**Laser-guided pallet stacker for public supply depots**

**Who needs it and why**
- Regional health services and other public depots move and stack pallets at night with few staff. They want a driverless stacker that also works by hand when the system is down.
- They check every figure at acceptance, and their own fitters maintain the trucks.
- Planned volume: 150 a year.

**Work**
- Payload 1,400 kg at 600 mm load centre.
- Forks rise to at least 2,600 mm; a laden lift from the floor takes at most 35 s.
- At least 0.9 m/s laden on main aisles.
- 40 pallets in 4 hours on one charge, each with a full lift and 60 m of travel.
- A person can take over on the truck at creeping pace. Whatever the hand holds on the truck survives a 400 N pull and a 150 N m twist.

**Limits**
- Forks lowered: 1,000 mm wide, 2,500 mm long, 2,500 mm high.
- Outer turning radius 1,900 mm.
- Mass with battery 1,300 kg.
- 24 V supply; motors rated at 4.8 kW together at most.

**What it must fit**
- Pallets 1,000 x 1,200 mm, entered from the 1,000 mm side and open underneath. Entry is 100 mm high, with 760 mm between the outer blocks and a centre block up to 200 mm wide.
- Reflectors on the depot's columns, 2,100 to 2,300 mm above the floor.
- Dry indoor concrete with dips of up to 5 mm.

**Safety and service**
- ISO 3691-4 for driverless trucks; tilt-table stability with full load at full height.
- It must notice people in its path, and stop on contact.
- A failure in the lift's drive must not drop the load.
- The battery lifts out by overhead hoist, with the mast and hand control left in place.

The designer's answer:

**Keeping 1,400 kg on its feet**

The first question is what stands under the load. A counterbalanced truck would take any pallet. Of the 2,500 mm allowed, forks of 1,150 leave 1,350 for the body. With the front axle 125 behind the fork face, the payload tips with 1,400 x 0.725 = 1,015 kg m. A 1,300 kg truck centred in that body holds back only 1,300 x 0.55 = 715. It falls over, so I need legs under the load.

Legs outside the pallet would make the truck wider than the pallet's own 1,000 mm, which is the limit. The pallets are open underneath, so the legs go in under the forks. The load axle lies 835 mm behind my datum and the load centre 768, so the load stands 67 mm inside the wheelbase.

The 100 mm entry now squeezes everything. Each fork is a folded channel, 185 wide and 60 deep, with its top at 86 mm, and it nests over a leg of S355 bar, 120 x 50. The payload puts 6.5 kN on each leg's wheels, 830 mm from the floor plate. That is 5.4 kN m on a section modulus of 50,000 mm3, or 108 MPa. Half the truck's whole weight on each leg would add 95. Strength is fine, but the payload bends the leg by about 5 mm. This costs side stability, and the pallet leaves little room for a deeper bar.

Six-millimetre sheet alone would not carry the fork's heel. Two 20 mm ribs stand in each fork, 60 high at the heel. Half the load at 600 mm is 4.1 kN m, and the ribs alone take it at 172 MPa in S355. They are butt-welded to a 40 mm heel beam that arches over the legs.

**Rising to 2.6 m from under 2.5 m**

A single-stage mast must reach the upper carriage roller at its highest: 515 + 2,514 = 3,029 mm. That breaks the height limit, so the mast has two stages. Two cylinders lift the inner mast 1,270 mm, and two leaf chains over its sheaves move the forks twice as far, to 86 + 2,540 = 2,626 mm. The cylinders are long enough for 1,420, but that would take the forks 326 mm higher than the brief asks and cost side stability. A 150 mm stop tube in each prevents it, and leaves 26 mm for what bends and stretches under load.

A single central cylinder would stand in the window that a driver looks through, so the cylinders stand in front of the uprights. With about 156 kg of carriage and 131 of inner mast (estimates), they must push (2 x 1,556 + 131) x 9.81 = 31.8 kN. Two 40 mm bores give 239 N per bar after seal drag, so 133 bar does it; the pack gives 160. Each 32 mm rod stands 1,440 mm free at full height. It would buckle at 51 kN and carries 16. Each chain carries 7.6 kN against 48.9 kN breaking load.

The guide rollers stand 397 mm apart in height. The payload's couple is 13.7 kN x 0.75 m, which puts 13 kN on each carriage roller before the carriage's own weight. The bought roller bearings inside are good for 67 kN static. The rollers are case-hardened, because they run with line contact on the channel.

Each cylinder has a hose-burst valve in its foot. A pressure switch shuts the lowering valve under 9 bar, when the chains begin to go slack.

**A driven wheel between two castors**

Fixed rigidly between the castors, the drive wheel would hang free over a 5 mm dip. So the drive unit floats on two posts, 6 mm down and 8 up, under two springs. With 10 mm wire, an 80 mm mean diameter and three coils, each spring gives 66 N/mm. At the bottom of the travel they still press with 3.7 kN. At a friction of 0.5 that grips 1.9 kN.

The drive's 160 N m at the wheel's 115 mm radius pulls 1.4 kN; rolling at 2% needs 0.5 kN for 2,570 kg. At 2,400 rpm through 28.8:1 the 230 mm wheel runs 1.0 m/s. The 400 N m peak can spin the wheel.

Steering is worst with the springs fully pressed: 6.3 kN on the wheel, friction 0.7, all of it at the tyre's edge 35 mm out, makes 154 N m. The steering motor gives 35 N m x 88/18, or 165 after losses. It turns the wheel 90 degrees each way, so the truck pivots about its load axle.

The motor turns with the wheel, and six leads must follow. Robot cable takes 180 degrees of twist per metre, so 90 degrees needs half a metre free. Above the motor's clip there are only 136 mm to the shelf. The leads therefore rise on the steering axis and run in one arch to a second clip, low on the right flank. By estimate the shortest lead sees 167 degrees per metre. That margin is thin, and a softer cable could brush its neighbours, so the first truck's arch must be watched from lock to lock.

**People, and taking over by hand**

The navigation scanner's window stands 2,180 to 2,232 mm up, on a post over the mast's top beam. A safety scanner hangs upside down in a two-tier bumper and looks out through the gap between the tiers; both rims carry contact edges. It cannot see past the forks. Forks first, the truck therefore runs at 0.3 m/s with photocells in the fork tips.

For hand driving, a pendant would let people stand anywhere, even before the forks. A tiller keeps them at one end. It allows travel only when leaned 55 to 80 degrees from vertical, where on a straight course its belly switch leads the bumper. A 400 N pull at the upright grips, 480 mm above the upper bearing, gives 132 MPa in the 25 mm stem with its 12 mm bore. A 150 N m twist puts 4.1 kN on an M10 stop screw, 70 MPa in shear.

**Making 150 a year**

At this volume the structure is laser-cut plate, sawn channel and bar, welded. Each weldment is coated bare, with seats and threads masked; bearings and bushes go in only after the oven. The guide posts' holes are reamed in the deck while it is a flat plate, so they need no boring in the welded chassis. Hood and hump cover are vacuum-formed ABS with 3 degrees of draft; the red cover is flat ABS bent hot. The tiller head and arm covers are moulded in PC-ABS, because they need bosses and screw wells that sheet cannot have. Few shells come from those tools each year, and I accept that.

Motors, gearbox, slewing ring, cylinders, power pack, chains, battery, scanners and controllers are bought.

The load wheels and castors go on first, then the outer mast is bolted in and dowelled. Cylinders, inner mast with carriage, and chains follow. The drive unit is built on the bench and lowered in. Battery, console and covers come last. Battery power runs along the front wall in 70 mm2 cable. The console's harness hangs in a loop inside the right flank, so the lid swings up 85 degrees with everything plugged in. The battery then needs its plug pulled and two clamps off. On a short sling the hoist rope would pass 23 mm in front of the signal tower's bracket, where a hook has no room. Fitters therefore need a sling that keeps the hook above the scanner.

**Against the brief**

- Payload: static strength met by calculation at 600 mm, 172 MPa at the heel against 345 for S355; the fatigue of the welds there has still to be worked out. The radii at the forks' heels hold a pallet 44 mm off the fork face, so an evenly loaded 1,200 mm pallet has its centre at 644; to be tested there.
- Fork height: met unladen, 2,626 mm; the sag under load must still be set against the 26 to spare. Lift to 2,600: met, 28 s at 90 mm/s.
- Speed: met at 1.0 m/s with the bumper leading; forks first it is 0.3.
- Charge: 40 x (28 s x 125 A + 60 s x 80 A) plus 8 A for 4 h is 124 Ah of 210; to be tested. Each pallet has 360 s: lift and travel take 88, or 228 if all 60 m run at 0.3 m/s. Lowering and placing must fit in the rest; to be timed.
- Hand control: creeping pace met at 0.3 m/s; stem and stop screw hold by calculation, the stem at 132 MPa against 345, the class 10.9 screw at 70. The head's core, the arm and the shelf aren't worked out yet; pull and twist to be tested.
- Size: met, 880 wide, 2,206 long, 2,245 high.
- Turning radius: met, 1,723 mm at the bumper's middle.
- Mass: about 1,170 kg by estimate (chassis 315, mast with cylinders and carriage 430, battery 190, drive unit 90, the rest 145) of 1,300; to be weighed.
- Supply: met, 24 V and 3.0 + 1.5 + 0.2 = 4.7 kW.
- Pallet: met, forks 86 high, 685 over both, 315 between.
- Reflectors: met for height; the raised mast hides some behind it, so each depot's plan must show that enough stay in view.
- 5 mm dips: met with new tyres, the drive wheel follows 6 mm down. Wear of 1 mm on its radius uses up the spare, so a wear limit or more downward travel must be settled before release.
- Tilt table: I estimate a side slope of about 7% at full height. This is the weakest point; to be tested. Without the stop tubes it would be 6 to 7%: they bring the common centre of gravity down by ((1,400 + 156) x 300 + 131 x 150) / 2,570 = 189 mm, from roughly 2,400. The slope that the standard asks has yet to be set beside my estimate; if the truck falls short, its legs and mast must be made stiffer.
- ISO 3691-4: missed forks first, where people can go undetected; the rest to be tested.
- Detection and contact stop: to be tested with the bumper leading. Missed forks first, where there is no contact edge and only two photocells look ahead. A carried pallet reaches 44 + 1,200 - 1,150 = 94 mm past the tips and would shield any edge there, so the truck may drive itself forks first only inside fences, with safety-rated entrances that stop it when a person steps in. Before release, the fences' course must be settled with each depot, and a safety-rated link from entrance to truck has to be worked out, because the truck's radio serves only its computer. The model has none of these: no fences, no entrances, no link.
- Lift failure: check valve and hose-burst valves fitted; to be tested.
- Battery by hoist: met only with the long sling, which isn't in the model yet; its hook must hang more than 1,614 mm above the tray's eyes.
- Volume of 150: processes chosen for it; not costed.

design.py (build123d, millimetres) builds the pieces and their assembly, and ends with product, the parts list, where each made piece names the folder of its shop programs. Its other words: bodies: what moves as one, the first standing still; joins: how the copies of a body hold; joints: a tree, each at 0 in the pose drawn; stops: copies that meet at the end of a range; loops: pins that close a linkage; couples: gears, screws, belts and cables; rolls: how it runs on the floor; springs: their two ends; cables: drawn only; order: each copy with the way it comes from, and how far; show: about six seconds of the product at work; along: threaded on before the wire is fixed; carries: the load of its use; yearly: how many are made in a year; spec: the ratings, loads, sizes and flows of such a product; drives: what moves each axis; tools: tool points with their payload. Part 1 of 5:

FILE: design.py
"""Laser-guided pallet stacker, 1,400 kg, two-stage mast. x runs across, y toward the fork tips, z up."""

import math
from functools import cache

from build123d import *


SIDES = (-1, 1)
CLEAR = {3: 3.4, 4: 4.5, 5: 5.5, 6: 6.6, 8: 9, 10: 11, 12: 13.5, 16: 17.5}  # ISO 273 medium
TIGHT = 0.03  # a hole for a press fit is reamed so much under
TAB_T = 6  # tabs, lugs and small brackets
WASHER = (6.4, 12, 1.6)  # ISO 7089 M6

# Body
HALF = 425  # half the width
SHELL_T = 8
SHELL_REAR = 15
SHELL_LOW = 50
SHELL_STEP = 680
SKIRT_TOP = 245
FLANK_Y = -425  # the flank turns in here
FLANK_ANGLE = 12
FLANK_R = 900
FLANK_L = 225
CORNER_R = 170
BOW_ANGLE = 8
BOW_R = 1780
SEAM = 3  # gap round the red cover
SEAM_TOP = (-446, 832)
SEAM_LOW = (-530, SKIRT_TOP)
COVER_T = 4
COVER_TOP = 648
COVER_SCREW_X = 212
COVER_SCREW_Z = 283
HOOK_AT = (370, -536)
HOOK_Z = 590
LID_T = 3
LID_SLOPE = 9
LID_REAR = (-66, 818)
LID_L = 330
LID_DROP = 25
LID_RAIL_X = -385
LID_AXIS = (HALF + 6, 770)  # lid and console swing up to the right
LID_SWING = 85
LID_SKIRT = (-317, -80)  # the right flange runs down to the hinges here
LID_HINGE = (50, 6, 30)  # square, leaf's thickness, screws apart
LID_HINGE_Y = (-285, -130)
LID_GRIP = (100, 30, 24)  # window, and depth
LID_GRIP_AT = (-270, 303)  # x, and up the slope
LID_LOCK_AT = (-170, 293)  # x, and up the slope; beside the grip
LOCK_BARREL = (19, 16, 30)  # thread, across its flats, length
LOCK_HEAD = (23, 2.5)
LOCK_PLUG = 13
LOCK_CAM = (40, 16, 2)  # reach, width, thickness
LOCK_GRIP = LOCK_BARREL[2] + 0.2  # from the lid's face to the cam
LOCK_NUT = (22, 3)
LOCK_SLOT = (72, 12)  # in the front wall
LOCK_TURN = 90
LID_SWITCH_AT = (-270, 260)  # inside the left wing, over the front wall's top edge
LID_SWITCH_D = 12
STRUT_LOW = (120, 390)  # its eye on the rear wall
STRUT_TOP = (205, 790)  # and on the lid
STRUT_TUBE = 362  # from its eye
STRUT_SHOULDER = 12
STRUT_PAD = 10

# Hood
HOOD_SHEET = 5
HOOD_T = 2.6  # as formed
PLUG_HOLE = 25
HOOD_INSET = 9
HOOD_DRAFT = 3
HOOD_REAR = -395
HOOD_RIM = 630
HOOD_TOP = 866
HOOD_BROW_Y = -468
HOOD_KNEE = (-560, 705)
HOOD_TOE = (-720, 640)
HOOD_EDGE_R = 20
HOOD_BLEND_R = 4
HOOD_SCREW = (335, -425)
HOOD_SPACER = 60
HOOD_OPENING = ((134, -612, 30), (152, -540, 60), (152, HOOD_REAR + 20))  # open to the rear, under the hump cover
POCKET = (194, 300, 24, 120)  # from and to, across and down the slope
POCKET_T = 2
HUMP_SHEET = 8
HUMP_T = 3.1  # as formed
HUMP_DRAFT = 3
HUMP_PLAN = ((186, -390, 70), (186, -540, 200), (154, -660, 30))
HUMP_RIM = ((161, -668, 36), (192, -540, 206), (192, -396, 60))  # edge of its flange, which lies on the hood
HUMP_EDGE_R = 24
HUMP_SLOT = ((19, -509, 18), (19, -438, 3), (51, -438, 11), (51, -380))  # lets the cover slide forward off stem and hub
HUMP_SCREW = (30, -578)
HUMP_SPACER = 100
PROP_T = 3
HUMP_TOP = HOOD_TOP - HOOD_T - HOOD_SPACER + PROP_T + HUMP_SPACER + HUMP_T
FILLER_T = 2
FILLER_SCREW = (30, -386)
NOSE_SHEET = 4
NOSE_T = 3.2  # as formed
NOSE_W = 254
NOSE_H = 212
NOSE_DEEP = 42
NOSE_LOW = 676

# Chassis
FLOOR_Z = 75
FLOOR_T = 10
FLOOR_TOP = FLOOR_Z + FLOOR_T
FLOOR_REAR = 5
WALL_T = 8
FRONT_T = 10  # the front wall is tapped M10
REAR_WALL_Y = -70  # its face toward the battery
FRONT_WALL_Y = -330  # its face toward the drive
BAY_FRONT = FRONT_WALL_Y + FRONT_T
DECK_Z = 155
DECK_T = 15
DECK_TOP = DECK_Z + DECK_T
DECK_OPENING = 320
LEG_X = 250
LEG_W = 120
LEG_H = 50
LEG_END = 725
PRONG_T = 15
LOAD_Y = 835  # load axle
BOGIE_Z = 45
BOGIE_PITCH = 110
BOGIE_STOP = (30, 18, 13)  # from the pin; the hole in the prong, and the head of the link's screw in it
BOGIE_SWING = 2 * math.degrees(math.asin((BOGIE_STOP[1] - BOGIE_STOP[2]) / 4 / BOGIE_STOP[0]))
LINK_T = 10
LINK_X = LEG_W / 2 - 1 - LINK_T / 2
LINK_END = BOGIE_PITCH / 2 + 21
AXLE_GROOVE = (19, 5)  # for the point of an M5 set screw
LOAD_ROLLER_D = 80
LOAD_ROLLER_W = 70
PIN_D = 20
CASTOR_AT = (295, -445)
CASTOR_HOLES = (105, 80)
CASTOR_D = 125
CASTOR_TRAIL = 38
BATTERY = (650, 200, 570)
BATTERY_Y = BAY_FRONT + 1 + BATTERY[1] / 2  # 1 clear of the wall and the ends of its bolts
BATTERY_TOP = FLOOR_TOP + BATTERY[2]
CLAMP_X = BATTERY[0] / 2 - 2  # over the tray's end walls
CLAMP_T = 6
GUIDE_H = 250  # ramps that steer the battery to its place
GUIDE_LAND = 80
GUIDE_AT = (215, -190)  # x of the rear ones, y of the side ones
HOSE_WAY = 26
VENTS = (6, 30, 765)  # count, pitch and height of the battery bay's slots

# Mast
MAST_X = 322  # outer face of the fixed uprights
MAST_Y = 70
MAST_TOP = 1978
CHANNEL = (110, 50, 15)  # depth, flange, wall
MAST_FRONT = MAST_Y - CHANNEL[0] / 2
MAST_REAR = MAST_Y + CHANNEL[0] / 2
NEST = CHANNEL[1] + 5  # from one web to the next
INNER_X = MAST_X - NEST
INNER_LOW = 80
CAP_T = 10
GUSSET_T = 12
TIE = (10, 100)
TIE_FRONT = -16  # passes the console 50 clear of it
TIE_BENDS = (154, 214)
TIE_Z = 95
STROKE = 1270
PAYLOAD = 1400  # kg
LOAD_CENTRE = 600
PAD = (20, 80, 520)
PAD_Z = 400
PAD_BOLTS = (-220, -160, 160, 220)
PAD_DOWELS = (-190, 190)
DOWEL_D = 16
MAST_SHIM = 2  # chosen to fill the gap, 0 to 4
CHEEK_T = 10
HOUSING_T = 6
HOUSING_R = 70
HOUSING_FRONT = -126
HOUSING_IN = 198
HOUSING_Z = (1655, 1965)
BEAM = (30, 40, 4)  # depth, height, wall
BEAM_R = 6
BEAM_HALF = 230
GROMMET_HOLE = 12
BEAM_Y = HOUSING_FRONT + HOUSING_T + BEAM[0] / 2
TOP_BEAM_Z = 1926
LOW_BEAM_Z = 1682
LOW_BEAM_T = 40
LOW_BEAM_REAR = -50
DUCT = (40, 15, 2)
DUCT_Y = 18
DUCT_Z = (770, 1982)
RAM_X = 254
RAM_Y = -30
RAM_D = 50
RAM_BORE = 40
RAM_ROD = 32
RAM_GLAND = 280  # with the stop tube of 150 under it, which limits the stroke
RAM_TOP = 1760
RAM_PORT_Z = 135
RAM_FOOT = (28, 16)
SADDLE_R = RAM_D / 2 + 0.3
SADDLE_ANGLE = 15  # its mouth opens inward, and so far aft
STRAP = (33, 6)  # outer radius, thickness
STRAP_EAR = (36, 32)  # each screw, across and along from the cylinder's axis
HEAD = (75, 40)
HEAD_Z = 1930
CHAIN_X = 131
CHAIN_D = 15  # height of a BL534 plate
CHAIN_PITCH = 15.875
CHAIN_PLATE = 2.4
CHAIN_LINKS = 109  # leaves 28 of take-up at each anchor
CHAIN_PIN = 5.94
SHEAVE_R = 48  # to the chain's middle
SHEAVE_Z = 1840
SHEAVE_SPAN = (-15, 27)  # from the chain's plane, outward
HANGER_T = 10
KEEPER = (8, 20, 3)  # two pins over each sheave: diameter, from its middle, gap to the chain
LEAD_X = CHAIN_X + 19  # groove of the fork sensors' lead
ROLLER_D = CHANNEL[0] - 2 * CHANNEL[2] - 0.3  # ground to suit each batch of channel
ROLLER_W = 36.5
ROLLER_BEARING = (30, 55, 34)  # NNF 5006
HANGER_BORE = ROLLER_BEARING[0] - TIGHT
BEARING_SEAT = ROLLER_BEARING[1] - 0.016  # N7
SEAT_CORNER = 0.8  # under the bearing's own, against cracks in the quench
STUB_SHOULDER = 2.5
STUB_COLLAR = (49, 1.5)
STUB_CORNER = 0.6  # under the bearing's own
STUB_ROOT = 45
STUB_WELD = 10  # depth of the bevel round its root
THRUST_PAD = (37, 2.5, 20, 10)  # head and stem, each across and long
SIDE_PLAY = 0.3  # from each pad to the web that it runs on, set by shims
ROLLER_Z = (118, 515)  # the uprights overlap by 628 at full stroke

# Carriage and forks
BACK_Y = MAST_REAR + 3
BACK_T = 25
HEEL_T = 40  # the beam that the forks stand on
FORK_FACE = BACK_Y + HEEL_T
BACK_HALF = 325
BACK_TOP = 725
WING_TOP = 245
FORK = (185, 1150, 60)
FORK_T = 6
FORK_NOSE_T = 4
FORK_TOP = 86
FORK_LOW = FORK_TOP - FORK[2]
FORK_TAPER = 290
FORK_TIP_R = 42
FORK_WINDOW = (80, 190)
FORK_BEND = 14
RIB = (20, 425)  # thickness and length
RIB_IN = FORK[0] / 2 - FORK_T - RIB[0]  # from the fork's middle
HEEL = (40, 4, 160)  # each rib's radius up to the beam, its toe there, and how far it stands flush with the fork's top
ROLLER_PLATE_T = 15
CHAIN_BAR_Z = 255
CHAIN_BAR_T = 20
GUARD_D = 25
GUARD_WALL = 2.5
GUARD_X = 393
GUARD_Y = BACK_Y + GUARD_D / 2
GUARD_Z = (35, 478)
GUARD_R = 50
GUARD_COLLAR = (42, 50)

# Drive unit
DRIVE_Y = LOAD_Y - 1355
STEERING = 90
WHEEL_D = 230
WHEEL_W = 70
WHEEL_PCD = 80
LAY_X = 70
GEARBOX_TOP = 280
HELICAL_RATIO = 4.8
BEVEL_RATIO = 6
MODULE = 3
RING_TEETH = 88
PINION_TEETH = 18
GEAR_W = 20
PINION_BORE = 20
KEYWAY = (6, 12.8)  # DIN 6885: width, and depth from the axis
BACKLASH = 0.2
SLEW = (156, 212, 270, 30)  # bore, race, outside, height
SLEW_PCD = (180, 246)
SLEW_Z = GEARBOX_TOP + GEAR_W
FLOAT_Z = SLEW_Z + SLEW[3] + 2
FLOAT_T = 15
FLOAT_TOP = FLOAT_Z + FLOAT_T
FLOAT_RANGE = (-6, 8)
MOTOR_D = 150
MOTOR_Z = SLEW_Z + SLEW[3]
MOTOR_FLANGE = (200, 18)
MOTOR_TOP = 535
BRAKE = (128, 48.4, 112)  # diameter, length, screw circle
ENCODER_R = 32
STEER_ANGLE = 215  # where the pinion stands, from +x
STEER_R = MODULE * (RING_TEETH + PINION_TEETH) / 2
STEER_PCD = 78
WASHER_T = 3
SUNK_R = 9
FINGER_R = 152
STOP_R = 144
STOP_ANGLE = 104
POST_X = 200
POST_D = 40
POST_BASE = (60, 55, 3)  # diameter, across its flats, fillet
POST_SPIGOT = (25, 9)
POST_WASHER = (17, 40, 6)  # DIN 7349 M16
POST_THREADS = (36, 54)  # depth of M16 below and M12 above
SLEEVE = (65, 12, 230)  # tube, wall, length
GUIDE_BUSH = (POST_D, 44, 26, 53)  # bore, outside, length, flange
SLOT_SLEEVE_WALL = 8
SLOT_BUSH = (52, 20, 60)  # outside, length, flange
BUSH_SLOT = (POST_D + 5, POST_D + 0.2)  # along the line of the posts, and across it
SLOT_CHAMFER = 2  # clears the fillet at the post's foot
SLEEVE_Z = 188
BUSH_FLANGE = 2
POST_TOP = SLEEVE_Z + SLEEVE[2] + BUSH_FLANGE + FLOAT_RANGE[1]
SPRING = (90, 10, 3, 115)  # outside, wire, active coils, free length

# The steered motor's leads
PHASE_D = 8
SIGNAL_D = 5  # brake and encoder
CLIP = (20, 15, 2.8, 21)  # DIN 3016: bore, band, wall with its rubber, and bore to screw
CLIP_R = CLIP[0] / 2 + CLIP[2]
CLIP_NUT = (8.7, 0.9, 11, 4)  # self-clinching M6: shank and body, each across and long
PHASE_LANES = (6, 90, 174)  # where each lead lies round the bore of the motor's clip, from +x
SIGNAL_LANES = {"brake": 231, "safety": 270, "drive": 309}
MOTOR_CLIP_Z = 650  # on the steering axis
FLANK_CLIP = (10, 440)  # angle along the right flank's curve, and height
ARCH_R = 78
ARCH_TOP = MOTOR_CLIP_Z + CLIP[1] / 2 + ARCH_R
ARCH = ((0, ARCH_TOP, ARCH_R), (160, ARCH_TOP, 175), (575, 260))  # corners between the clips: run, height, radius; the last stands over the flank's clip
LEAD_BRACKET = (120, 44, 3)  # width, the foot's reach from the axis, thickness
LEAD_WINDOW = (62, 48)  # in the bracket, over the encoder
RISER_Y = (-428, -450)  # past the flank's clip the leads rise to the controller, from the one to the other

# Tiller
TILLER_Y = -490
TILLER_Z = 970
TILLER_LEAN = 10
TILLER_SWING = 80  # down to level
TILLER_TURN = 70  # for 90 at the wheel: it leaves a hand's room between the lowered head and the console
FOOT_Z = 914
FOOT = (104, 12)
EAR_GAP = 16
EAR_T = 12
ARM_CHEEK_X = EAR_GAP / 2 + EAR_T + 1.2
ARM_D = 65
ARM_WALL = 3
ARM_S = (52, 58, 262)  # end plate's underside, tube's two ends; from the pivot
ARM_CHEEK_T = 10
KNUCKLE_R = 42
HINGE_PIN = 16
GAS_ANCHOR = (32, 135)  # radius and angle from upright
GAS_S = 160
GAS_PIN = 8
CAM = (45.5, 48, 64)  # radius and ends of the land that allows travel, with the arm 55 to 80 degrees from upright
ARM_COVER = ((-44, 47, 40), (0, 55, 43), (56, 50, 43), (105, 40.5, 38.5), (140, 39.5, 38), (179.5, 41, 39))  # sections: from the pivot, half width, half depth
ARM_COVER_WALL = 2.5
ARM_COVER_SCREWS = (26, 135)  # from the pivot, in cheek and tube
HEAD_OUTLINE = ((43, 180, 15), (44, 212, 24), (172, 266, 50), (222, 400, 34), (72, 432, 40), (52, 452, 20))  # right half: across, from the pivot, radius
GRIP_WINDOW = ((66, 340, 22), (158, 334, 24), (178, 376, 16), (68, 396, 22))
HEAD_HALF = 41  # half the depth in the middle
GRIP_HALF = 20
HEAD_CROWN = (62, 118)  # where the one runs into the other
HEAD_EDGE_R = 11
HEAD_WALL = 3
HEAD_DRAFT = 2
KEYPAD = (70, 100, 335)  # window and its middle
CORE_T = 6
CORE = ((46, 222, 3), (168, 274, 35), (205, 388, 10), (181, 397, 10), (177, 360, 60), (168, 322, 30), (30, 285, 40))  # right half
SHELL_SCREWS = [(s * x, y) for s in SIDES for x, y in ((150, 292), (189, 383))]
THROTTLE = (36, 18, 92)  # each wheel's diameter, width and place
THROTTLE_S = 418
THROTTLE_SEAT = 30
BELLY_NECK = (36, 20)
SHELF_T = 10
SHELF_TOP = HOOD_TOP - HOOD_T - HOOD_SPACER
SHELF_Z = SHELF_TOP - SHELF_T
SHELF_BOLTS = [(x, 732) for x in (-120, -60, 60, 120)]
HUB = (96, 80, 76)  # diameter, height, screw circle
STEM_D = 25
STEM_BEARING = (STEM_D, 52, 15)  # 6205
STEM_STOP_R = 37
TURN_NOSE = (20, 42, 12)  # width, reach, thickness
SHELF_FRONT = -598
BUFFER_Y = -634  # under the hood's toe
BUFFER = (25, 22)

# Console
CONSOLE_T = 2
CONSOLE_X = 367
CONSOLE_REAR = -68
CONSOLE_TOP = 1155
WING_BROW_Y = -122
WING_FRONT = (-337, 1000)
WING_IN = (152, 203)  # inner edge at the brow and at the front
SCREEN_KNEE = (-208, 945)
SCREEN = (206, 158)
SCREEN_S = 116  # its middle, down the slope
SCREEN_HOLES = (242, 120)
SCREEN_FRAME = (256, 180, 1.5)
SCREEN_BODY = (224, 174, 28)
BUTTONS = {"green": ((-289, 115), (265, 177)), "white": ((-239, 115),), "amber": ((-289, 177),), "red": ((-239, 177), (320, 177))}  # x, and down the slope
BUTTON_HOLE = 22.3  # IEC 60947-5-1
SOCKET_AT = (256, 924)
SOCKET = (56, 36, 76)  # window, and screws apart
KEY_AT = (250, 115)  # behind the tiller
STOP_AT = (318, -97)
FRAME_T = 5
CONSOLE_BOLTS = [(s * 320, v) for s in SIDES for v in (60, 225)]
BACK_SCREWS = [(x, z) for x in (-352, -90, 90, 352) for z in (845, 1138)]

# Scanner post, tower, bumper
POST_W = 90
POST_T = 3
POST_REAR = BEAM_Y + BEAM[0] / 2 + POST_T
POST_H = 2085
POST_FRONT = (-127, -188)  # at its foot and its head
SCANNER = (92, 98, 95)
SCANNER_SCREWS = [(x, POST_H + z) for x in (-25, 25) for z in (20, 70)]
TOWER_Y = -168
TOWER_D = 50
TOWER_TIER = 45
AERIAL_X = 180
AERIAL_PAD = (30, 18, 8)
BUMPER_X = 440
BUMPER_Y = (-465, -752, -888)  # rear end, corner, middle of the front
BUMPER_Z = (45, 140)  # underside of each tier
TIER_H = 48
TIER_T = 4
TIER_OPENING = (740, 20)  # in the low tier: width, and the ledge left behind its rim
SIDE_T = 10
EDGE_T = 14
LEDGE_T = 12
BUMPER_BOLTS = [(s * x, y) for s in SIDES for x, y in ((110, -700), (330, -664))]
BUMPER_POST = (408, -690)
BUMPER_POST_D = 30
SAFETY_Y = -812
SAFETY_W = 78

# Hydraulics and electrics
PACK_X = -315
PACK_Z = 480
PACK_BOLT_X = 73
PACK_FLANGE = 10
PACK_PORT_X = PACK_X - 42
PACK_BLOCK = 140
PACK_GAUGE = (-4, -20)  # test port M10 x 1, on the cylinders' side of the valves
PANEL_T = 8
PANEL_SIZE = ((-140, 405), (375, 700))
PANEL_BOLTS = [(x, z) for x in (-126, 392) for z in (387, 688)]
FLANGE_T = 5
CONTACTORS = {"first line": (185, 630), "second line": (185, 505), "pump": (115, 505), "charge": (30, 645)}
DEVICES = {  # on the controller plate: place, size, screws
    "traction": ((305, 550), (150, 180, 60), [(x, z) for x in (-66, 66) for z in (-81, 81)]),
    **{name: (place, (50, 104, 68), [(0, -44), (0, 44)]) for name, place in CONTACTORS.items()},
    "fuse": ((308, 668), (124, 36, 30), [(-54, 0), (54, 0)]),
    "drive fuses": ((110, 632), (70, 120, 36), [(0, -52), (0, 52)]),
    "branches": ((-64, 662), (110, 56, 30), [(-47, 0), (47, 0)]),
    "precharge": ((150, 415), (90, 44, 34), [(-38, 0), (38, 0)]),
    "steering": ((-70, 545), (96, 156, 38), [(0, -70), (0, 70)]),
    "converter": ((30, 520), (70, 136, 38), [(0, -60), (0, 60)]),
    "horn": ((305, 420), (76, 50, 30), [(-31, 0), (31, 0)]),
}
ISOLATOR_AT = (250, -426)  # under the tiller shelf, its knob through the hood
ISOLATOR = (64, 56, 70)
ISOLATOR_KNOB = 40
MODULES = {  # on the console's back cover: place, size, screws apart
    "computer": ((0, 925), (190, 110, 45), (160, 80)),
    "safety": ((-230, 925), (205, 100, 60), (175, 70)),
    "radio": ((-260, 1045), (90, 60, 28), (64, 36)),
}
BOARD_AT = (255, 980)
BOARD = (130, 100, 1.6)
BOARD_HOLES = (120, 90)
STANDOFF = 10
PLUG_AT = (-215, 750)  # battery plug, inside the left flank
PLUG_PAD = 15
PLUG_T = 34
WALL_WAYS = ((-380, 750), (372, 755))  # cable ways in the front wall, both beside the battery's way out
WAY_D = 56
BOW_WAY_X = 150
SHELL_WAYS = (70, 125)
SHELL_WAY_D = 20
DECK_WAY = (200, -622)
DECK_WAY_D = 24
FLOOR_WAY = (20, 96)
LID_WAY = (325, 110)
DUCT_WAY = (330, 720)
DUCT_WAY_D = 30
WIRE_Y = 52  # draw-wire of the height encoder
SWITCH_Z = 110  # pallet switch
LOW_SWITCH = (-60, 185)  # sees the foot tie while the forks are at travel height
EYE_Y = FORK_FACE + FORK[1] - 13
EYE_Z = 62
EYE_WINDOW = 20
EYE_LEAD = (LEG_X - RIB_IN + 2.6, FORK_TOP - FORK_T - 2.6)  # in the corner of rib and fork, above the leg


def sin(a):
    return math.sin(math.radians(a))


def cos(a):
    return math.cos(math.radians(a))


def tan(a):
    return math.tan(math.radians(a))


def polar(r, a):
    return r * cos(a), r * sin(a)


def ring(d, count, start=0):
    """Places on a bolt circle."""
    return [polar(d / 2, start + 360 * k / count) for k in range(count)]


def grid(a, b, u=0, v=0):
    """The four corners of a hole pattern about (u, v)."""
    return [(u + i * a / 2, v + j * b / 2) for i in SIDES for j in SIDES]


def both(half):
    """A symmetric outline from its right half."""
    return [*half, *((-p[0], *p[1:]) for p in reversed(half) if p[0])]


def corners(points, closed):
    """Each corner (u, v[, radius]) with the ways in and out."""
    for k, p in enumerate(points):
        here = Vector(*p[:2])
        come = (here - Vector(*points[k - 1][:2])).normalized()
        go = (Vector(*points[(k + 1) % len(points)][:2]) - here).normalized()
        if not closed and k in (0, len(points) - 1):
            come = go = come if k else go
        yield here, come, go, p[2] if len(p) > 2 else 0


def path(points, closed=True):
    """Lines through the corners, each rounded by its radius."""
    runs = []
    for here, come, go, r in corners(points, closed):
        turn = come.get_angle(go) / 2
        reach = r * tan(turn)
        runs.append((here - come * reach, here + (go - come).normalized() * r * (1 / cos(turn) - 1), here + go * reach) if reach > 1e-6 else (here,))
    edges = []
    for k, run in enumerate(runs):
        if len(run) > 1:
            edges.append(Edge.make_three_point_arc(*run))
        after = runs[(k + 1) % len(runs)][0]
        if (closed or k < len(runs) - 1) and (after - run[-1]).length > 1e-6:
            edges.append(Edge.make_line(run[-1], after))
    return Wire(edges)


def inset(points, by, closed=True):
    """The same outline moved to its left: inward, if it runs anticlockwise."""
    moved = []
    for here, come, go, r in corners(points, closed):
        p = here + Vector(0, 0, 1).cross(come + go) * (by / (1 + come.dot(go)))
        moved.append((p.X, p.Y, r and r - math.copysign(1, come.cross(go).Z) * by))
    return moved


def strip(points, t):
    """The section of a bent sheet: one face as given, the other t to its left."""
    return [*points, *reversed(inset(points, t, False))]


def slab(points, low, high, plane=Plane.XY, mode=Mode.ADD, taper=0):
    """Extrudes an outline between two offsets of a plane."""
    face = Face(path(points))
    face = face if face.normal_at().Z > 0 else -face
    return extrude(plane.offset(low) * face, high - low, taper=taper, mode=mode)


def block(xs, ys, zs, r=0, mode=Mode.ADD):
    """A box between limits, its upright edges rounded by r."""
    (x0, x1), (y0, y1), zs = sorted(xs), sorted(ys), sorted(zs)
    return slab([(x0, y0, r), (x1, y0, r), (x1, y1, r), (x0, y1, r)], *zs, mode=mode)


def rounds(d, places, low, high, plane=Plane.XY, mode=Mode.ADD):
    """Round bosses at places of a plane, between two of its offsets."""
    with Locations(*[plane.location * Pos(*p, (low + high) / 2) for p in places]):
        Cylinder(d / 2, abs(high - low), mode=mode)


def bores(d, places, low, high, plane=Plane.XY):
    rounds(d, places, low, high, plane, Mode.SUBTRACT)


def turned(points, plane=Plane.XY, mode=Mode.ADD):
    """Revolves a section (radius, height[, corner radius]) about a plane's normal."""
    section = Plane(plane.origin, plane.x_dir, -plane.y_dir) * Face(path(points))
    return revolve(section, Axis(plane.origin, plane.z_dir), mode=mode)


def span(size, middle=0):
    return middle - size / 2, middle + size / 2


def aim(at, way, across=None):
    """A place whose z points along way."""
    return Plane(at, x_dir=across or ((0, 1, 0) if abs(way[0]) > 0.9 else (1, 0, 0)), z_dir=way).location


CENTRE = [(0, 0)]
SIDE = Plane.YZ  # (y, z), offsets along +x
FRONT = Plane.XZ  # (x, z), offsets along -y
UP, DOWN, AFT, FORE, LEFT, RIGHT = (0, 0, 1), (0, 0, -1), (0, 1, 0), (0, -1, 0), (-1, 0, 0), (1, 0, 0)

CORNER = (HALF - FLANK_L * sin(FLANK_ANGLE), FLANK_Y - FLANK_L * cos(FLANK_ANGLE))
BOW_Y = CORNER[1] - CORNER[0] * tan(BOW_ANGLE)
BOW_CENTRE = BOW_Y + BOW_R / cos(BOW_ANGLE)
LID = Pos(0, *LID_REAR) * Rot(-LID_SLOPE, 0, 0)  # top face of the battery lid; its -y runs forward
LID_LOCK = LID * Pos(LID_LOCK_AT[0], -LID_LOCK_AT[1], 0) * Rot(0, 0, 90)  # its cam points aft
HINGE_SCREWS = [[(y + s * LID_HINGE[2] / 2, LID_AXIS[1] + t * LID_HINGE[2] / 2) for y in LID_HINGE_Y for s in SIDES] for t in SIDES]  # in the flank, and in the lid


def plan(rear=SHELL_REAR, by=0):
    """The body seen from above, anticlockwise from the left rear."""
    right = [(*CORNER, CORNER_R), (HALF, FLANK_Y, FLANK_R), (HALF, rear)]
    return inset([*((-p[0], *p[1:]) for p in reversed(right)), (0, BOW_Y, BOW_R), *right], by, False)


def lid_z(y, under=0):
    """Height of the lid's top face at y, or of a plane so far under it."""
    return LID_REAR[1] + (LID_REAR[0] - y) * tan(LID_SLOPE) - under / cos(LID_SLOPE)


def on_bow(x, z, by=0):
    """A place on the body's front, its z pointing out."""
    a = math.degrees(math.asin(x / BOW_R))
    return aim(((BOW_R - by) * sin(a), BOW_CENTRE - (BOW_R - by) * cos(a), z), (sin(a), -cos(a), 0), (cos(a), sin(a), 0))


def wrapped(side_view, t):
    """A plate that follows the body's plan, cut square to its face along an outline seen from the side."""
    skin = Shell.extrude(path(plan(SHELL_REAR + 10), False), (0, 0, HOOD_TOP + 50))
    keep = Solid.extrude(SIDE.offset(-HALF - 10) * Face(path(side_view)), (2 * HALF + 20, 0, 0))
    faces = Shell([f for whole in skin.faces() if (kept := whole & keep) for f in kept.faces()])
    front = faces.faces().sort_by(Axis.Y)[0]
    return Solid.thicken(faces, math.copysign(t, front.normal_at().Y))


# Body and covers


def make_body_shell():
    top = [(y, lid_z(y, LID_DROP), r) for y, r in ((HOOD_REAR, 0), (-85, 60))]
    with BuildPart() as shell:
        add(wrapped([(SHELL_REAR, SHELL_LOW), (SHELL_REAR, SHELL_STEP), (-45, SHELL_STEP + 8, 20), top[1], top[0], SEAM_TOP, (*SEAM_LOW, 8), (-800, SKIRT_TOP), (-800, SHELL_LOW)], SHELL_T))
        for z in SHELL_WAYS:  # bumper's leads
            bores(SHELL_WAY_D, CENTRE, -SHELL_T - 1, 1, Plane(on_bow(BOW_WAY_X, z)))
        slab([(LID_SKIRT[0] - SEAM, LID_AXIS[1] - SEAM / 2, 5), (0, LID_AXIS[1] - SEAM / 2), (0, HOOD_TOP), (LID_SKIRT[0] - SEAM, HOOD_TOP)], HALF - SHELL_T - 1, HALF + 1, SIDE, Mode.SUBTRACT)
        bores(6, HINGE_SCREWS[0], HALF - SHELL_T, HALF, SIDE)
    return shell.part


def make_red_cover():
    horn = [(SEAM_TOP[0] - SEAM, SEAM_TOP[1] - 2), (-484, 826, 20), (-520, 730, 300), (-562, COVER_TOP, 70)]
    with BuildPart() as cover:  # bent hot from flat sheet, so its top edge is square
        add(wrapped([*horn, (-800, COVER_TOP), (-800, SKIRT_TOP + SEAM), (SEAM_LOW[0] - SEAM, SKIRT_TOP + SEAM, 6)], COVER_T))
        for s in SIDES:
            bores(CLEAR[6], CENTRE, -COVER_T - 1, 1, Plane(on_bow(s * COVER_SCREW_X, COVER_SCREW_Z)))
    return cover.part


def crest(wall, low):
    """The hood's top and slope seen from the side, so far inside its outer face, down to low."""
    line = inset([(-200, HOOD_TOP), (HOOD_BROW_Y, HOOD_TOP, 35), (*HOOD_KNEE, 110), HOOD_TOE], wall, False)
    return [*line, (line[-1][0], low), (line[0][0], low)]


@cache
def hood_form(wall):
    """The hood's solid form, so far inside its outer face. It runs on past the trim lines."""
    low = HOOD_RIM - 10
    with BuildPart() as form:
        slab(plan(-290, HOOD_INSET + wall / cos(HOOD_DRAFT)), low, HOOD_TOP + 10, taper=HOOD_DRAFT)
        slab(crest(wall, low - 5), -HALF, HALF, SIDE, Mode.INTERSECT)
        rear = form.faces().sort_by(Axis.Y)[-1]
        tops = [f for f in form.faces() if f.normal_at().Z > 0.2]
        fillet([e for f in tops for e in f.edges() if sum(e in g.edges() for g in tops) == 1 and e not in rear.edges()], HOOD_EDGE_R - wall)
    return form.part


@cache
def hump_form(wall):
    """The hump cover's solid form, so far inside its outer face, on a piece of the hood's shape."""
    low = HOOD_RIM - 10
    with BuildPart() as base:
        slab(crest(wall - HUMP_T - 0.1, low), *span(2 * HUMP_RIM[-1][0] + 40), SIDE)
        block(span(2 * HALF), (HOOD_TOE[0] + 10, HOOD_REAR + 30), (low, HUMP_TOP), mode=Mode.INTERSECT)
    with BuildPart() as hump:
        slab(inset(both(HUMP_PLAN[::-1]), wall / cos(HUMP_DRAFT)), low + 2, HUMP_TOP - wall, taper=HUMP_DRAFT)
        fillet(hump.faces().sort_by(Axis.Z)[-1].edges(), HUMP_EDGE_R - wall)
    with BuildPart() as whole:
        add(base.part)
        add(hump.part)
        fillet(new_edges(base.part, hump.part, combined=whole.part), HOOD_BLEND_R + wall)
    return whole.part


def hump_cheek(share, z):
    """A place on the hump's left cheek, its z pointing out."""
    a, b = (Vector(-p[0], p[1]) for p in HUMP_PLAN[1:])
    along = (b - a).normalized()
    out = Vector(along.Y, -along.X)
    at = a + (b - a) * share - out * (z - HOOD_RIM + 8) * tan(HUMP_DRAFT) + Vector(0, 0, z)
    return aim(at, tuple(out * cos(HUMP_DRAFT) + Vector(0, 0, sin(HUMP_DRAFT))), along)


PLUG = hump_cheek(0.62, 846)
NOSE = aim((0, HUMP_PLAN[2][1] + (NOSE_LOW - HOOD_RIM + 8) * tan(HUMP_DRAFT), NOSE_LOW), (0, -cos(HUMP_DRAFT), sin(HUMP_DRAFT))) * Pos(0, 0, 0.15)  # on a film of glue
HOOD_SLOPE = math.degrees(math.atan2(HOOD_TOP - HOOD_KNEE[1], HOOD_BROW_Y - HOOD_KNEE[0]))
HOOD_FACE = aim((0, HOOD_BROW_Y, HOOD_TOP), (0, -sin(HOOD_SLOPE), cos(HOOD_SLOPE)))  # its -y runs down the slope


def make_hood():
    with BuildPart() as hood:
        add(hood_form(0))
        add(hood_form(HOOD_T), mode=Mode.SUBTRACT)
        block(span(2 * HALF), (-800, HOOD_REAR), (HOOD_RIM, HUMP_TOP), mode=Mode.INTERSECT)
        slab(both(HOOD_OPENING), HOOD_RIM, HUMP_TOP, mode=Mode.SUBTRACT)
        bores(CLEAR[6], [(s * HOOD_SCREW[0], HOOD_SCREW[1]) for s in SIDES], HOOD_TOP - 10, HOOD_TOP + 1)
        bores(ISOLATOR_KNOB + 2, [ISOLATOR_AT], HOOD_TOP - 10, HOOD_TOP + 1)
    return hood.part


def make_hump_cover():
    with BuildPart() as cover:
        add(hump_form(0))
        add(hump_form(HUMP_T), mode=Mode.SUBTRACT)
        slab(both(HUMP_RIM), HOOD_RIM, HUMP_TOP + 1, mode=Mode.INTERSECT)
        slab(both(HUMP_SLOT), HOOD_TOP - 10, HUMP_TOP + 1, mode=Mode.SUBTRACT)
        bores(CLEAR[6], [(s * HUMP_SCREW[0], HUMP_SCREW[1]) for s in SIDES], HUMP_TOP - 10, HUMP_TOP + 1)
        bores(PLUG_HOLE, CENTRE, -10, 1, Plane(PLUG))
    return cover.part


def make_hump_filler():
    """Stands on the tiller shelf and closes the slot behind the hub."""
    half, front = HUMP_SLOT[2][0] - 1, HUMP_SLOT[2][1] + 1
    back = HUMP_PLAN[0][1] - (HOOD_TOP - HOOD_RIM + 8) * tan(HUMP_DRAFT)
    with BuildPart() as filler:
        slab(strip([(FILLER_SCREW[1] + 10, SHELF_TOP + FILLER_T), (back, SHELF_TOP + FILLER_T, 2), (back, HUMP_TOP, 14), (front, HUMP_TOP)], FILLER_T), *span(2 * half), SIDE)
        slab(both([(half, front, 11), (half, 0)]), SHELF_TOP, HUMP_TOP, mode=Mode.INTERSECT)
        bores(CLEAR[6], [(s * FILLER_SCREW[0], FILLER_SCREW[1]) for s in SIDES], SHELF_TOP, SHELF_TOP + FILLER_T)
    return filler.part


TOE_SLOPE = math.degrees(math.atan2(HOOD_KNEE[1] - HOOD_TOE[1], HOOD_KNEE[0] - HOOD_TOE[0]))
BUFFER_Z = HOOD_TOE[1] + (BUFFER_Y - BUFFER[0] / 2 + 2 - HOOD_TOE[0]) * tan(TOE_SLOPE) - (HOOD_T + 2) / cos(TOE_SLOPE) + 2 - BUFFER[1]  # its rounded edge meets the hood


def make_hood_prop():
    """Hangs over the tiller shelf's front edge and carries the buffer under the hood's toe."""
    y, top = SHELF_FRONT - PROP_T - 4, SHELF_TOP + PROP_T
    with BuildPart() as prop:
        slab(strip([(HUMP_SCREW[1] + 14, top), (y, top, 2 * PROP_T), (y, BUFFER_Z, PROP_T), (BUFFER_Y - 13, BUFFER_Z)], PROP_T), *span(2 * HUMP_SCREW[0] + 30), SIDE)
        bores(CLEAR[6], [(s * HUMP_SCREW[0], HUMP_SCREW[1]) for s in SIDES], SHELF_TOP, top)
        bores(6, [(0, BUFFER_Y)], BUFFER_Z - PROP_T, BUFFER_Z)
    return prop.part


@cache
def nose_form(wall):
    """The shallow box in front of the tiller, its open side on z = 0."""
    draft = 6
    crest = inset([(NOSE_H + 12, -14), (NOSE_H - 44, NOSE_DEEP + 3, 62), (14, NOSE_DEEP - 8, 30), (-4, -14)], wall, False)
    with BuildPart() as form:
        slab([*crest, (crest[-1][0], -20), (crest[0][0], -20)], -NOSE_W, NOSE_W, SIDE)
        half = NOSE_W / 2 - wall / cos(draft)
        slab(both([(half + 10 * tan(draft), -10), (half - 70 * tan(draft), 70)]), -NOSE_H - 50, 50, FRONT, Mode.INTERSECT)
        flanks = [f for f in form.faces() if abs(f.normal_at().X) > 0.9]
        fillet([e for f in flanks for e in f.edges() if e.center().Z > -9.9], 14 - wall)
    return form.part


def make_pivot_cover():
    with BuildPart() as cover:
        add(nose_form(0))
        add(nose_form(NOSE_T), mode=Mode.SUBTRACT)
        split(bisect_by=Plane.XY)
    return cover.part


def make_pocket_lid():  # glued on, with no pocket under it
    x0, x1, near, far = POCKET
    half = (x1 - x0) / 2
    with BuildPart() as lid:
        slab(both([(half, near - far, 12), (half, 0, 4), (28, 0, 3), (22, -9, 5)]), 0, POCKET_T)
    return lid.part


def make_cover_hook(side):
    x, y = HOOK_AT
    with BuildPart() as hook:
        block((side * (x - 11), side * HALF), span(26, y), (HOOK_Z, HOOK_Z + 22), 4)
        slab(plan(by=COVER_T + 0.1), HOOK_Z - 1, HOOK_Z + 30, mode=Mode.INTERSECT)
        fillet(hook.edges().filter_by(Axis.Z).sort_by(lambda e: abs(e.center().X))[-2:], 2)
        turned([(0, 0), (6, 0), (6, -10), (4, -12), (0, -12)], Plane((side * x, y, HOOK_Z)))
    return hook.part


def make_hook_lug():
    x, y = HOOK_AT
    with BuildPart() as lug:
        slab([(x - 18, y - 18, 10), (x + 16, y - 18, 10), (399, -486, 10), (HALF, -476), (HALF, -436), (390, -436, 8), (x - 18, -515, 20)], *span(TAB_T))
        slab(plan(by=SHELL_T), *span(TAB_T + 2), mode=Mode.INTERSECT)
        bores(13, [HOOK_AT], *span(TAB_T))
    return lug.part


def make_cover_tab():
    with BuildPart() as tab:
        slab(both([(18, SKIRT_TOP - COVER_SCREW_Z), (18, 16, 8)]), -TAB_T, 0)
        bores(6, CENTRE, -TAB_T, 0)
    return tab.part


def make_battery_lid():
    low, high = LID_AXIS[1] + SEAM / 2, lid_z(LID_SKIRT[1], LID_DROP)
    skirt = [(LID_SKIRT[0], low, 4), (LID_SKIRT[1], low, 4), (LID_SKIRT[1], high + 1), (LID_SKIRT[0], lid_z(LID_SKIRT[0], LID_DROP) + 1)]
    with BuildPart() as lid:
        slab(strip(both([(HALF, -LID_DROP), (HALF, 0, 14)]), LID_T), 0, LID_L, FRONT)
        flank = Plane(LID.inverse() * SIDE.location)
        slab(skirt, HALF - LID_T, HALF, flank)
        bores(CLEAR[6], HINGE_SCREWS[1], HALF - LID_T, HALF, flank)
        bores(CLEAR[5], [(x, -v) for x, v in CONSOLE_BOLTS], -LID_T, 0)
        bores(WAY_D, [(LID_WAY[0], -LID_WAY[1])], -LID_T, 0)
        block(span(LID_GRIP[0], LID_GRIP_AT[0]), span(LID_GRIP[1], -LID_GRIP_AT[1]), (-LID_T, 0), 6, Mode.SUBTRACT)
        bores(LID_SWITCH_D + 6, [(LID_SWITCH_AT[0], -LID_SWITCH_AT[1])], -LID_T, 0)
        with BuildSketch(), Locations((LID_LOCK_AT[0], -LID_LOCK_AT[1])):  # its flats keep the lock from turning
            Circle(LOCK_BARREL[0] / 2 + 0.2)
            Rectangle(LOCK_BARREL[1] + 0.4, LOCK_HEAD[0], mode=Mode.INTERSECT)
        extrude(amount=-LID_T, mode=Mode.SUBTRACT)
    return lid.part


STRUT_Y = REAR_WALL_Y - STRUT_PAD - STRUT_SHOULDER / 2
RIB_Y = STRUT_Y - STRUT_SHOULDER / 2  # the lid rib's rear face


def make_lid_rib():
    """Takes the gas strut's push to the hinges."""
    (x, z), top, flange = STRUT_TOP, lid_z(RIB_Y, LID_T), HALF - LID_T
    with BuildPart() as rib:
        slab([(x - 60, top), (x - 16, z - 14, 12), (flange, z - 14), (flange, top - 12), (flange - 12, top)], 0, WALL_T, FRONT)
        bores(6, [STRUT_TOP], 0, WALL_T, FRONT)
    return rib.part


def make_hinge_bar():  # inside the lid's right flange
    z = HINGE_SCREWS[1][0][1]
    with BuildPart() as bar:
        slab([(y, z + v, 3) for y, v in ((LID_SKIRT[0] + 4, -11), (RIB_Y - WALL_T - 2, -11), (RIB_Y - WALL_T - 2, 11), (LID_SKIRT[0] + 4, 11))], -TAB_T, 0, SIDE)
        bores(6, HINGE_SCREWS[1], -TAB_T, 0, SIDE)
    return bar.part


def make_strut_pad():
    with BuildPart() as pad:
        rounds(30, CENTRE, 0, STRUT_PAD)
        bores(6, CENTRE, 0, STRUT_PAD)
    return pad.part


# Chassis

INSIDE = HALF - SHELL_T
RAIL = (30, 10)
RAIL_Z = -LID_T - RAIL[1] / 2
RAIL_ENDS = [(y - LID_REAR[0] - RAIL_Z * sin(LID_SLOPE)) / cos(LID_SLOPE) for y in (BAY_FRONT, REAR_WALL_Y)]
WALL_UNDER = LID_T + 0.5
REAR_WALL_BACK = REAR_WALL_Y + WALL_T
CHEEK_X = MAST_X + PAD[0] + MAST_SHIM
DRAW_WIRE_SCREWS = [(s * 44, WIRE_Y) for s in SIDES]
PLUG_SCREWS = [(-x, 0) for x in (25, 55)]
CLAMP_Z = BATTERY_TOP + 34


def make_floor():
    with BuildPart() as floor:
        slab(both([(INSIDE, BAY_FRONT), (INSIDE, FLOOR_REAR), (62, FLOOR_REAR, 10), (62, WIRE_Y + 36, 10)]), 0, FLOOR_T)
        for s in SIDES:
            block(span(RAM_FOOT[0] + 0.6, s * RAM_X), span(RAM_FOOT[1] + 0.6, RAM_Y), (0, FLOOR_T), 2, Mode.SUBTRACT)
        bores(6, DRAW_WIRE_SCREWS, 0, FLOOR_T)
    return floor.part


def make_rear_wall():
    top = lid_z(REAR_WALL_BACK, WALL_UNDER)
    with BuildPart() as wall:
        slab(both([(INSIDE, FLOOR_TOP), (INSIDE, top - 74), (17 - LID_RAIL_X, top)]), 0, WALL_T, FRONT)
        bores(40, [(s * RAM_X, RAM_PORT_Z) for s in SIDES], 0, WALL_T, FRONT)
        bores(DUCT_WAY_D, [DUCT_WAY], 0, WALL_T, FRONT)
        bores(16, [STRUT_TOP], 0, WALL_T, FRONT)  # for the gas strut's upper screw
        block(span(16, FLOOR_WAY[0]), (-WALL_T, 0), (FLOOR_TOP, FLOOR_WAY[1]), mode=Mode.SUBTRACT)
        bores(18, [LOW_SWITCH], 0, WALL_T, FRONT)
        with BuildSketch(FRONT):  # the battery's gas leaves here
            with Locations((0, VENTS[2])), GridLocations(VENTS[1], 0, VENTS[0], 1):
                SlotOverall(40, 10, rotation=90)
        extrude(amount=WALL_T, mode=Mode.SUBTRACT)
    return wall.part


def make_front_wall():
    top, catch = lid_z(BAY_FRONT, WALL_UNDER), lid_z(FRONT_WALL_Y, LOCK_GRIP - 1)
    with BuildPart() as wall:
        slab(both([(LEG_X + LEG_W / 2, FLOOR_Z - LEG_H), (INSIDE, FLOOR_Z), (INSIDE, top, 10)]), 0, FRONT_T, FRONT)
        bores(WAY_D, WALL_WAYS, 0, FRONT_T, FRONT)
        bores(36, [(PACK_PORT_X, PACK_Z)], 0, FRONT_T, FRONT)
        bores(10, SHELF_BOLTS + [(PACK_X + s * PACK_BOLT_X, PACK_Z) for s in SIDES], 0, FRONT_T, FRONT)
        bores(8, [(s * CLAMP_X, CLAMP_Z) for s in SIDES], 0, FRONT_T, FRONT)
        bores(6, PANEL_BOLTS, 0, FRONT_T, FRONT)
        slab([(LID_LOCK_AT[0] + x, z, 3) for x, z in both([(LOCK_SLOT[0] / 2, catch - LOCK_SLOT[1]), (LOCK_SLOT[0] / 2, catch)])], 0, FRONT_T, FRONT, Mode.SUBTRACT)  # for the lid lock's cam
    return wall.part

def castor_holes(side):
    return grid(*CASTOR_HOLES[::-1], side * CASTOR_AT[0], CASTOR_AT[1])


def make_deck():
    with BuildPart() as deck:
        slab(plan(by=SHELL_T), 0, DECK_T)
        block(span(2 * HALF), (-800, FRONT_WALL_Y), (0, DECK_T), mode=Mode.INTERSECT)
        bores(DECK_OPENING, [(0, DRIVE_Y)], 0, DECK_T)
        block(span(220), (-800, DRIVE_Y), (0, DECK_T), mode=Mode.SUBTRACT)
        bores(8, castor_holes(-1) + castor_holes(1), 0, DECK_T)
        bores(POST_SPIGOT[0], [(s * POST_X, DRIVE_Y) for s in SIDES], 0, DECK_T)
        bores(DECK_WAY_D, [DECK_WAY], 0, DECK_T)
    return deck.part


def make_leg():
    with BuildPart() as leg:
        block(span(LEG_W), (0, LEG_END - BAY_FRONT), span(LEG_H))
    return leg.part


def make_prong():
    """One of the two plates that carry a bogie. The hole for its stop lies beyond the pin, where the plate carries no load."""
    low, top = FLOOR_Z - LEG_H - BOGIE_Z, FLOOR_Z - BOGIE_Z
    with BuildPart() as prong:
        slab([(-235, low), (84, low, 6), (84, top, 20), (-235, top)], *span(PRONG_T), SIDE)
        bores(PIN_D - TIGHT, CENTRE, *span(PRONG_T), SIDE)
        bores(BOGIE_STOP[1], [(BOGIE_STOP[0], 0)], *span(PRONG_T), SIDE)
    return prong.part


def make_bogie_link():
    rise = LOAD_ROLLER_D / 2 - BOGIE_Z
    with BuildPart() as link:
        slab(both([(LINK_END, rise - 20, 16), (LINK_END, rise + 20, 16), (0, 24, 60)]), *span(LINK_T), SIDE)
        bores(PIN_D, [*CENTRE, *((s * BOGIE_PITCH / 2, rise) for s in SIDES)], *span(LINK_T), SIDE)
        bores(8, [(BOGIE_STOP[0], 0)], *span(LINK_T), SIDE)
        for s in SIDES:
            bores(5, [(0, rise)], s * BOGIE_PITCH / 2, s * LINK_END, FRONT)
    return link.part


def make_roller_axle():
    """20 g6 all along, so it slides through the 6204 bearings and the links; a set screw stands in each groove."""
    r, groove, end = PIN_D / 2 - 0.007, AXLE_GROOVE[0] / 2, LINK_X + LINK_T / 2
    near, far = span(AXLE_GROOVE[1], LINK_X)
    half = [(r - 0.5, end), (r, end - 0.5), (r, far), (groove, far), (groove, near), (r, near)]
    with BuildPart() as axle:
        turned([(0, end), *half, *((x, -z) for x, z in reversed(half)), (0, -end)])
    return axle.part


def headed_pin(d, grip, seat):
    """A pin under a head on z = 0: a press seat, then a slip fit, and a DIN 471 groove beyond its grip."""
    groove, slot = CIRCLIPS[d][1], CIRCLIPS[d][0] + 0.1
    r, tight, end = d / 2 - 0.035, d / 2 + 0.008, -grip - slot - 2.5
    with BuildPart() as pin:
        turned([(0, 3), (d / 2 + 3.5, 3), (d / 2 + 4, 2.5), (d / 2 + 4, 0), (tight, 0), (tight, 1 - seat), (r, -seat), (r, -grip), (groove / 2, -grip), (groove / 2, -grip - slot), (r, -grip - slot), (r, end + 0.8), (r - 0.8, end), (0, end)])
    return pin.part


BOGIE_GRIP = LEG_W + 2 * PRONG_T + 0.2


def make_bogie_pin():
    return headed_pin(PIN_D, BOGIE_GRIP, PRONG_T)


def make_mast_cheek():
    with BuildPart() as cheek:
        slab([(REAR_WALL_BACK, FLOOR_TOP), (MAST_Y + 36, FLOOR_TOP, 10), (MAST_Y + 36, PAD_Z + PAD[2] / 2, 20), (REAR_WALL_BACK, PAD_Z + PAD[2] / 2)], *span(CHEEK_T), SIDE)
        bores(CLEAR[12], [(MAST_Y, PAD_Z + z) for z in PAD_BOLTS], *span(CHEEK_T), SIDE)
        bores(DOWEL_D - TIGHT, [(MAST_Y, PAD_Z + z) for z in PAD_DOWELS], *span(CHEEK_T), SIDE)
    return cheek.part


def make_lid_rail():
    with BuildPart() as rail:
        (front, rear), (low, high) = RAIL_ENDS, span(RAIL[1])
        slab([(y - z * tan(LID_SLOPE), z) for y, z in ((front, low), (rear, low), (rear, high), (front, high))], *span(RAIL[0]), SIDE)
    return rail.part


def battery_ramp(gap, hose):
    """Stands on the floor against a wall on x = 0, and slopes from that wall in to the tray."""
    with BuildPart() as ramp:
        slab([(0, 0), (gap, 0), (gap, GUIDE_LAND, 100), (3, GUIDE_H), (0, GUIDE_H)], *span(FLOOR_T), FRONT)
        bores(HOSE_WAY, [(hose, RAM_PORT_Z - FLOOR_TOP)], *span(FLOOR_T), FRONT)
    return ramp.part


HOSE_AT = (PACK_PORT_X - 20, RAM_Y - 65)  # along the left flank, and along the rear wall


def make_battery_stop():
    return battery_ramp(REAR_WALL_Y - BATTERY_Y - BATTERY[1] / 2 - 1, REAR_WALL_Y - HOSE_AT[1])


def make_battery_guide():
    return battery_ramp(INSIDE - BATTERY[0] / 2 - 2, INSIDE + HOSE_AT[0])


def make_plug_pad():
    with BuildPart() as pad:
        block((-75, -5), span(50), (0, PLUG_PAD), 5)
        bores(6, PLUG_SCREWS, 0, PLUG_PAD)
    return pad.part


def make_battery_clamp():
    with BuildPart() as clamp:
        slab(strip([(0, 50), (0, 0, 12), (40, 0)], CLAMP_T), *span(50), SIDE)
        bores(CLEAR[8], [(0, CLAMP_Z - BATTERY_TOP)], -CLAMP_T, 0, FRONT)
    return clamp.part


HUB_SCREWS = ring(HUB[2], 4, 45)
ISOLATOR_SCREWS = [(ISOLATOR_AT[0] + s * 22, ISOLATOR_AT[1]) for s in SIDES]


def make_tiller_shelf():
    with BuildPart() as shelf:
        slab(strip([(FRONT_WALL_Y, SHELF_BOLTS[0][1] - 18), (FRONT_WALL_Y, SHELF_TOP, 25), (SHELF_FRONT - 10, SHELF_TOP)], SHELF_T), *span(2 * HALF), SIDE)
        x, y = HOOD_SCREW
        slab(both([(70, SHELF_FRONT, 16), (150, y - 22, 30), (x + 20, y - 20, 15), (x + 20, y + 20, 15), (145, y + 24, 12), (145, FRONT_WALL_Y + 1)]), 600, 900, mode=Mode.INTERSECT)
        bores(CLEAR[10], SHELF_BOLTS, -FRONT_WALL_Y - 1, -FRONT_WALL_Y + SHELF_T + 1, FRONT)
        bores(44, [(0, TILLER_Y)], SHELF_Z, SHELF_TOP)
        bores(CLEAR[8], [(u, TILLER_Y + v) for u, v in HUB_SCREWS], SHELF_Z, SHELF_TOP)
        bores(6, [(s * u, v) for s in SIDES for u, v in (HOOD_SCREW, HUMP_SCREW, FILLER_SCREW)], SHELF_Z, SHELF_TOP)
        bores(14, [ISOLATOR_AT], SHELF_Z, SHELF_TOP)
        bores(CLEAR[6], ISOLATOR_SCREWS, SHELF_Z, SHELF_TOP)
        bores(4, [(s * 36, TILLER_Y) for s in SIDES], SHELF_Z, SHELF_TOP)
    return shelf.part


def make_controller_plate():
    with BuildPart() as plate:
        block(*PANEL_SIZE, (0, PANEL_T), 6)
        bores(CLEAR[6], PANEL_BOLTS, 0, PANEL_T)
        bores(5, DEVICE_SCREWS, 0, PANEL_T)
        bores(CLEAR[8], [(CLAMP_X, CLAMP_Z)], 0, PANEL_T)  # room for the end of the battery clamp's screw
    return plate.part


DEVICE_SCREWS = [(x + u, z + v) for (x, z), _, screws in DEVICES.values() for u, v in screws]

# Mast


def upright(length, stubs=()):
    """A channel along z from 0, its back on x = 0 and its flanges toward -x."""
    depth, flange, wall = CHANNEL
    with BuildPart() as channel:
        block((-flange, 0), span(depth), (0, length))
        block((-flange, -wall), span(depth - 2 * wall), (0, length), mode=Mode.SUBTRACT)
        if stubs:
            bores(STUB_ROOT, [(0, z) for z in stubs], -wall, 0, SIDE)
    return channel.part


def make_outer_upright():
    return upright(MAST_TOP - FLOOR_Z)


def make_inner_upright():
    return upright(MAST_TOP - INNER_LOW, [z - INNER_LOW for z in ROLLER_Z])


def make_mast_dowel():
    """Its holes in cheek and pad are drilled and reamed as one, with the mast shimmed, plumb and bolted."""
    length = PAD[0] + MAST_SHIM + CHEEK_T
    with BuildPart() as pin:
        add(dowel(DOWEL_D, length))
        bores(8, CENTRE, length - 18, length)
    return pin.part


def make_mast_pad():
    with BuildPart() as pad:
        Box(*PAD)
        bores(12, [(0, z) for z in PAD_BOLTS], *span(PAD[0]), SIDE)
        bores(DOWEL_D - TIGHT, [(0, z) for z in PAD_DOWELS], *span(PAD[0]), SIDE)
    return pad.part


def make_mast_shim():
    with BuildPart() as shim:
        Box(MAST_SHIM, *PAD[1:])
        bores(CLEAR[12], [(0, z) for z in PAD_BOLTS], *span(MAST_SHIM), SIDE)
        bores(DOWEL_D + 4, [(0, z) for z in PAD_DOWELS], *span(MAST_SHIM), SIDE)
    return shim.part


HOUSING_MID = sum(HOUSING_Z) / 2


def make_head_housing():
    with BuildPart() as housing:
        slab(strip([(HOUSING_IN, HOUSING_FRONT), (MAST_X, HOUSING_FRONT, HOUSING_R), (MAST_X, MAST_FRONT)], HOUSING_T), *span(HOUSING_Z[1] - HOUSING_Z[0]))
        slab([(0, -30, 4), (MAST_FRONT + 1, -30), (MAST_FRONT + 1, 30), (0, 30, 4)], MAST_X - HOUSING_T - 1, MAST_X + 1, SIDE, Mode.SUBTRACT)  # into the duct
    return housing.part


def make_top_beam():
    depth, height, wall = BEAM
    with BuildPart() as tube:
        slab([(*p, BEAM_R) for p in both([(depth / 2, -height / 2), (depth / 2, height / 2)])], *span(2 * BEAM_HALF), SIDE)
        slab([(*p, BEAM_R - wall) for p in both([(depth / 2 - wall, wall - height / 2), (depth / 2 - wall, height / 2 - wall)])], *span(2 * BEAM_HALF), SIDE, Mode.SUBTRACT)
        bores(GROMMET_HOLE, CENTRE, 0, BEAM[1])
        bores(CLEAR[8], [(AERIAL_X, 0)], 0, BEAM[1])
    return tube.part


def make_aerial_pad():
    with BuildPart() as pad:
        block(span(AERIAL_PAD[0]), span(AERIAL_PAD[1]), (0, AERIAL_PAD[2]), 5)
        bores(8, CENTRE, 0, AERIAL_PAD[2])
    return pad.part


FALL_Y = (RAM_Y - SHEAVE_R, RAM_Y + SHEAVE_R)  # the chain's two falls
LOW_BEAM_SPAN = span(LOW_BEAM_T, LOW_BEAM_Z)
TOWER_WAY = (10, -6)  # diameter and height of the hole for the tower's lead
SADDLES = [Pos(s * RAM_X, RAM_Y, 0) * Rot(0, 0, s * (90 - SADDLE_ANGLE)) for s in SIDES]  # y points out of the mouth
STRAP_HOLES = [(s * STRAP_EAR[0], -STRAP_EAR[1]) for s in SIDES]
STRAP_SCREWS = [tuple((p * Pos(*hole)).position)[:2] for p in SADDLES for hole in STRAP_HOLES]


def make_low_beam(saddle=SADDLE_R):
    """One plate from upright to upright. It anchors the chains and steadies the cylinders in open saddles."""
    wall_x, wall_y, toe = MAST_X - HOUSING_T, HOUSING_FRONT + HOUSING_T, MAST_X - CHANNEL[1]
    horn_x, horn_y = RAM_X + 12, RAM_Y + 32
    with BuildPart() as beam:
        slab(both([(wall_x, wall_y, HOUSING_R - HOUSING_T), (wall_x, MAST_FRONT), (toe, MAST_FRONT), (toe, horn_y, 3), (horn_x, horn_y), (horn_x, LOW_BEAM_REAR)]), *span(LOW_BEAM_T))
        for place in SADDLES:
            slab(both([(saddle, -saddle, saddle), (saddle, RAM_D)]), *span(LOW_BEAM_T), Plane(place), Mode.SUBTRACT)
        bores(CLEAR[16], [(s * CHAIN_X, FALL_Y[0]) for s in SIDES], *span(LOW_BEAM_T))
        bores(8, STRAP_SCREWS, -LOW_BEAM_T / 2, 16 - LOW_BEAM_T / 2)
        bores(TOWER_WAY[0], [(0, TOWER_WAY[1])], -LOW_BEAM_REAR, -wall_y, FRONT)
    return beam.part
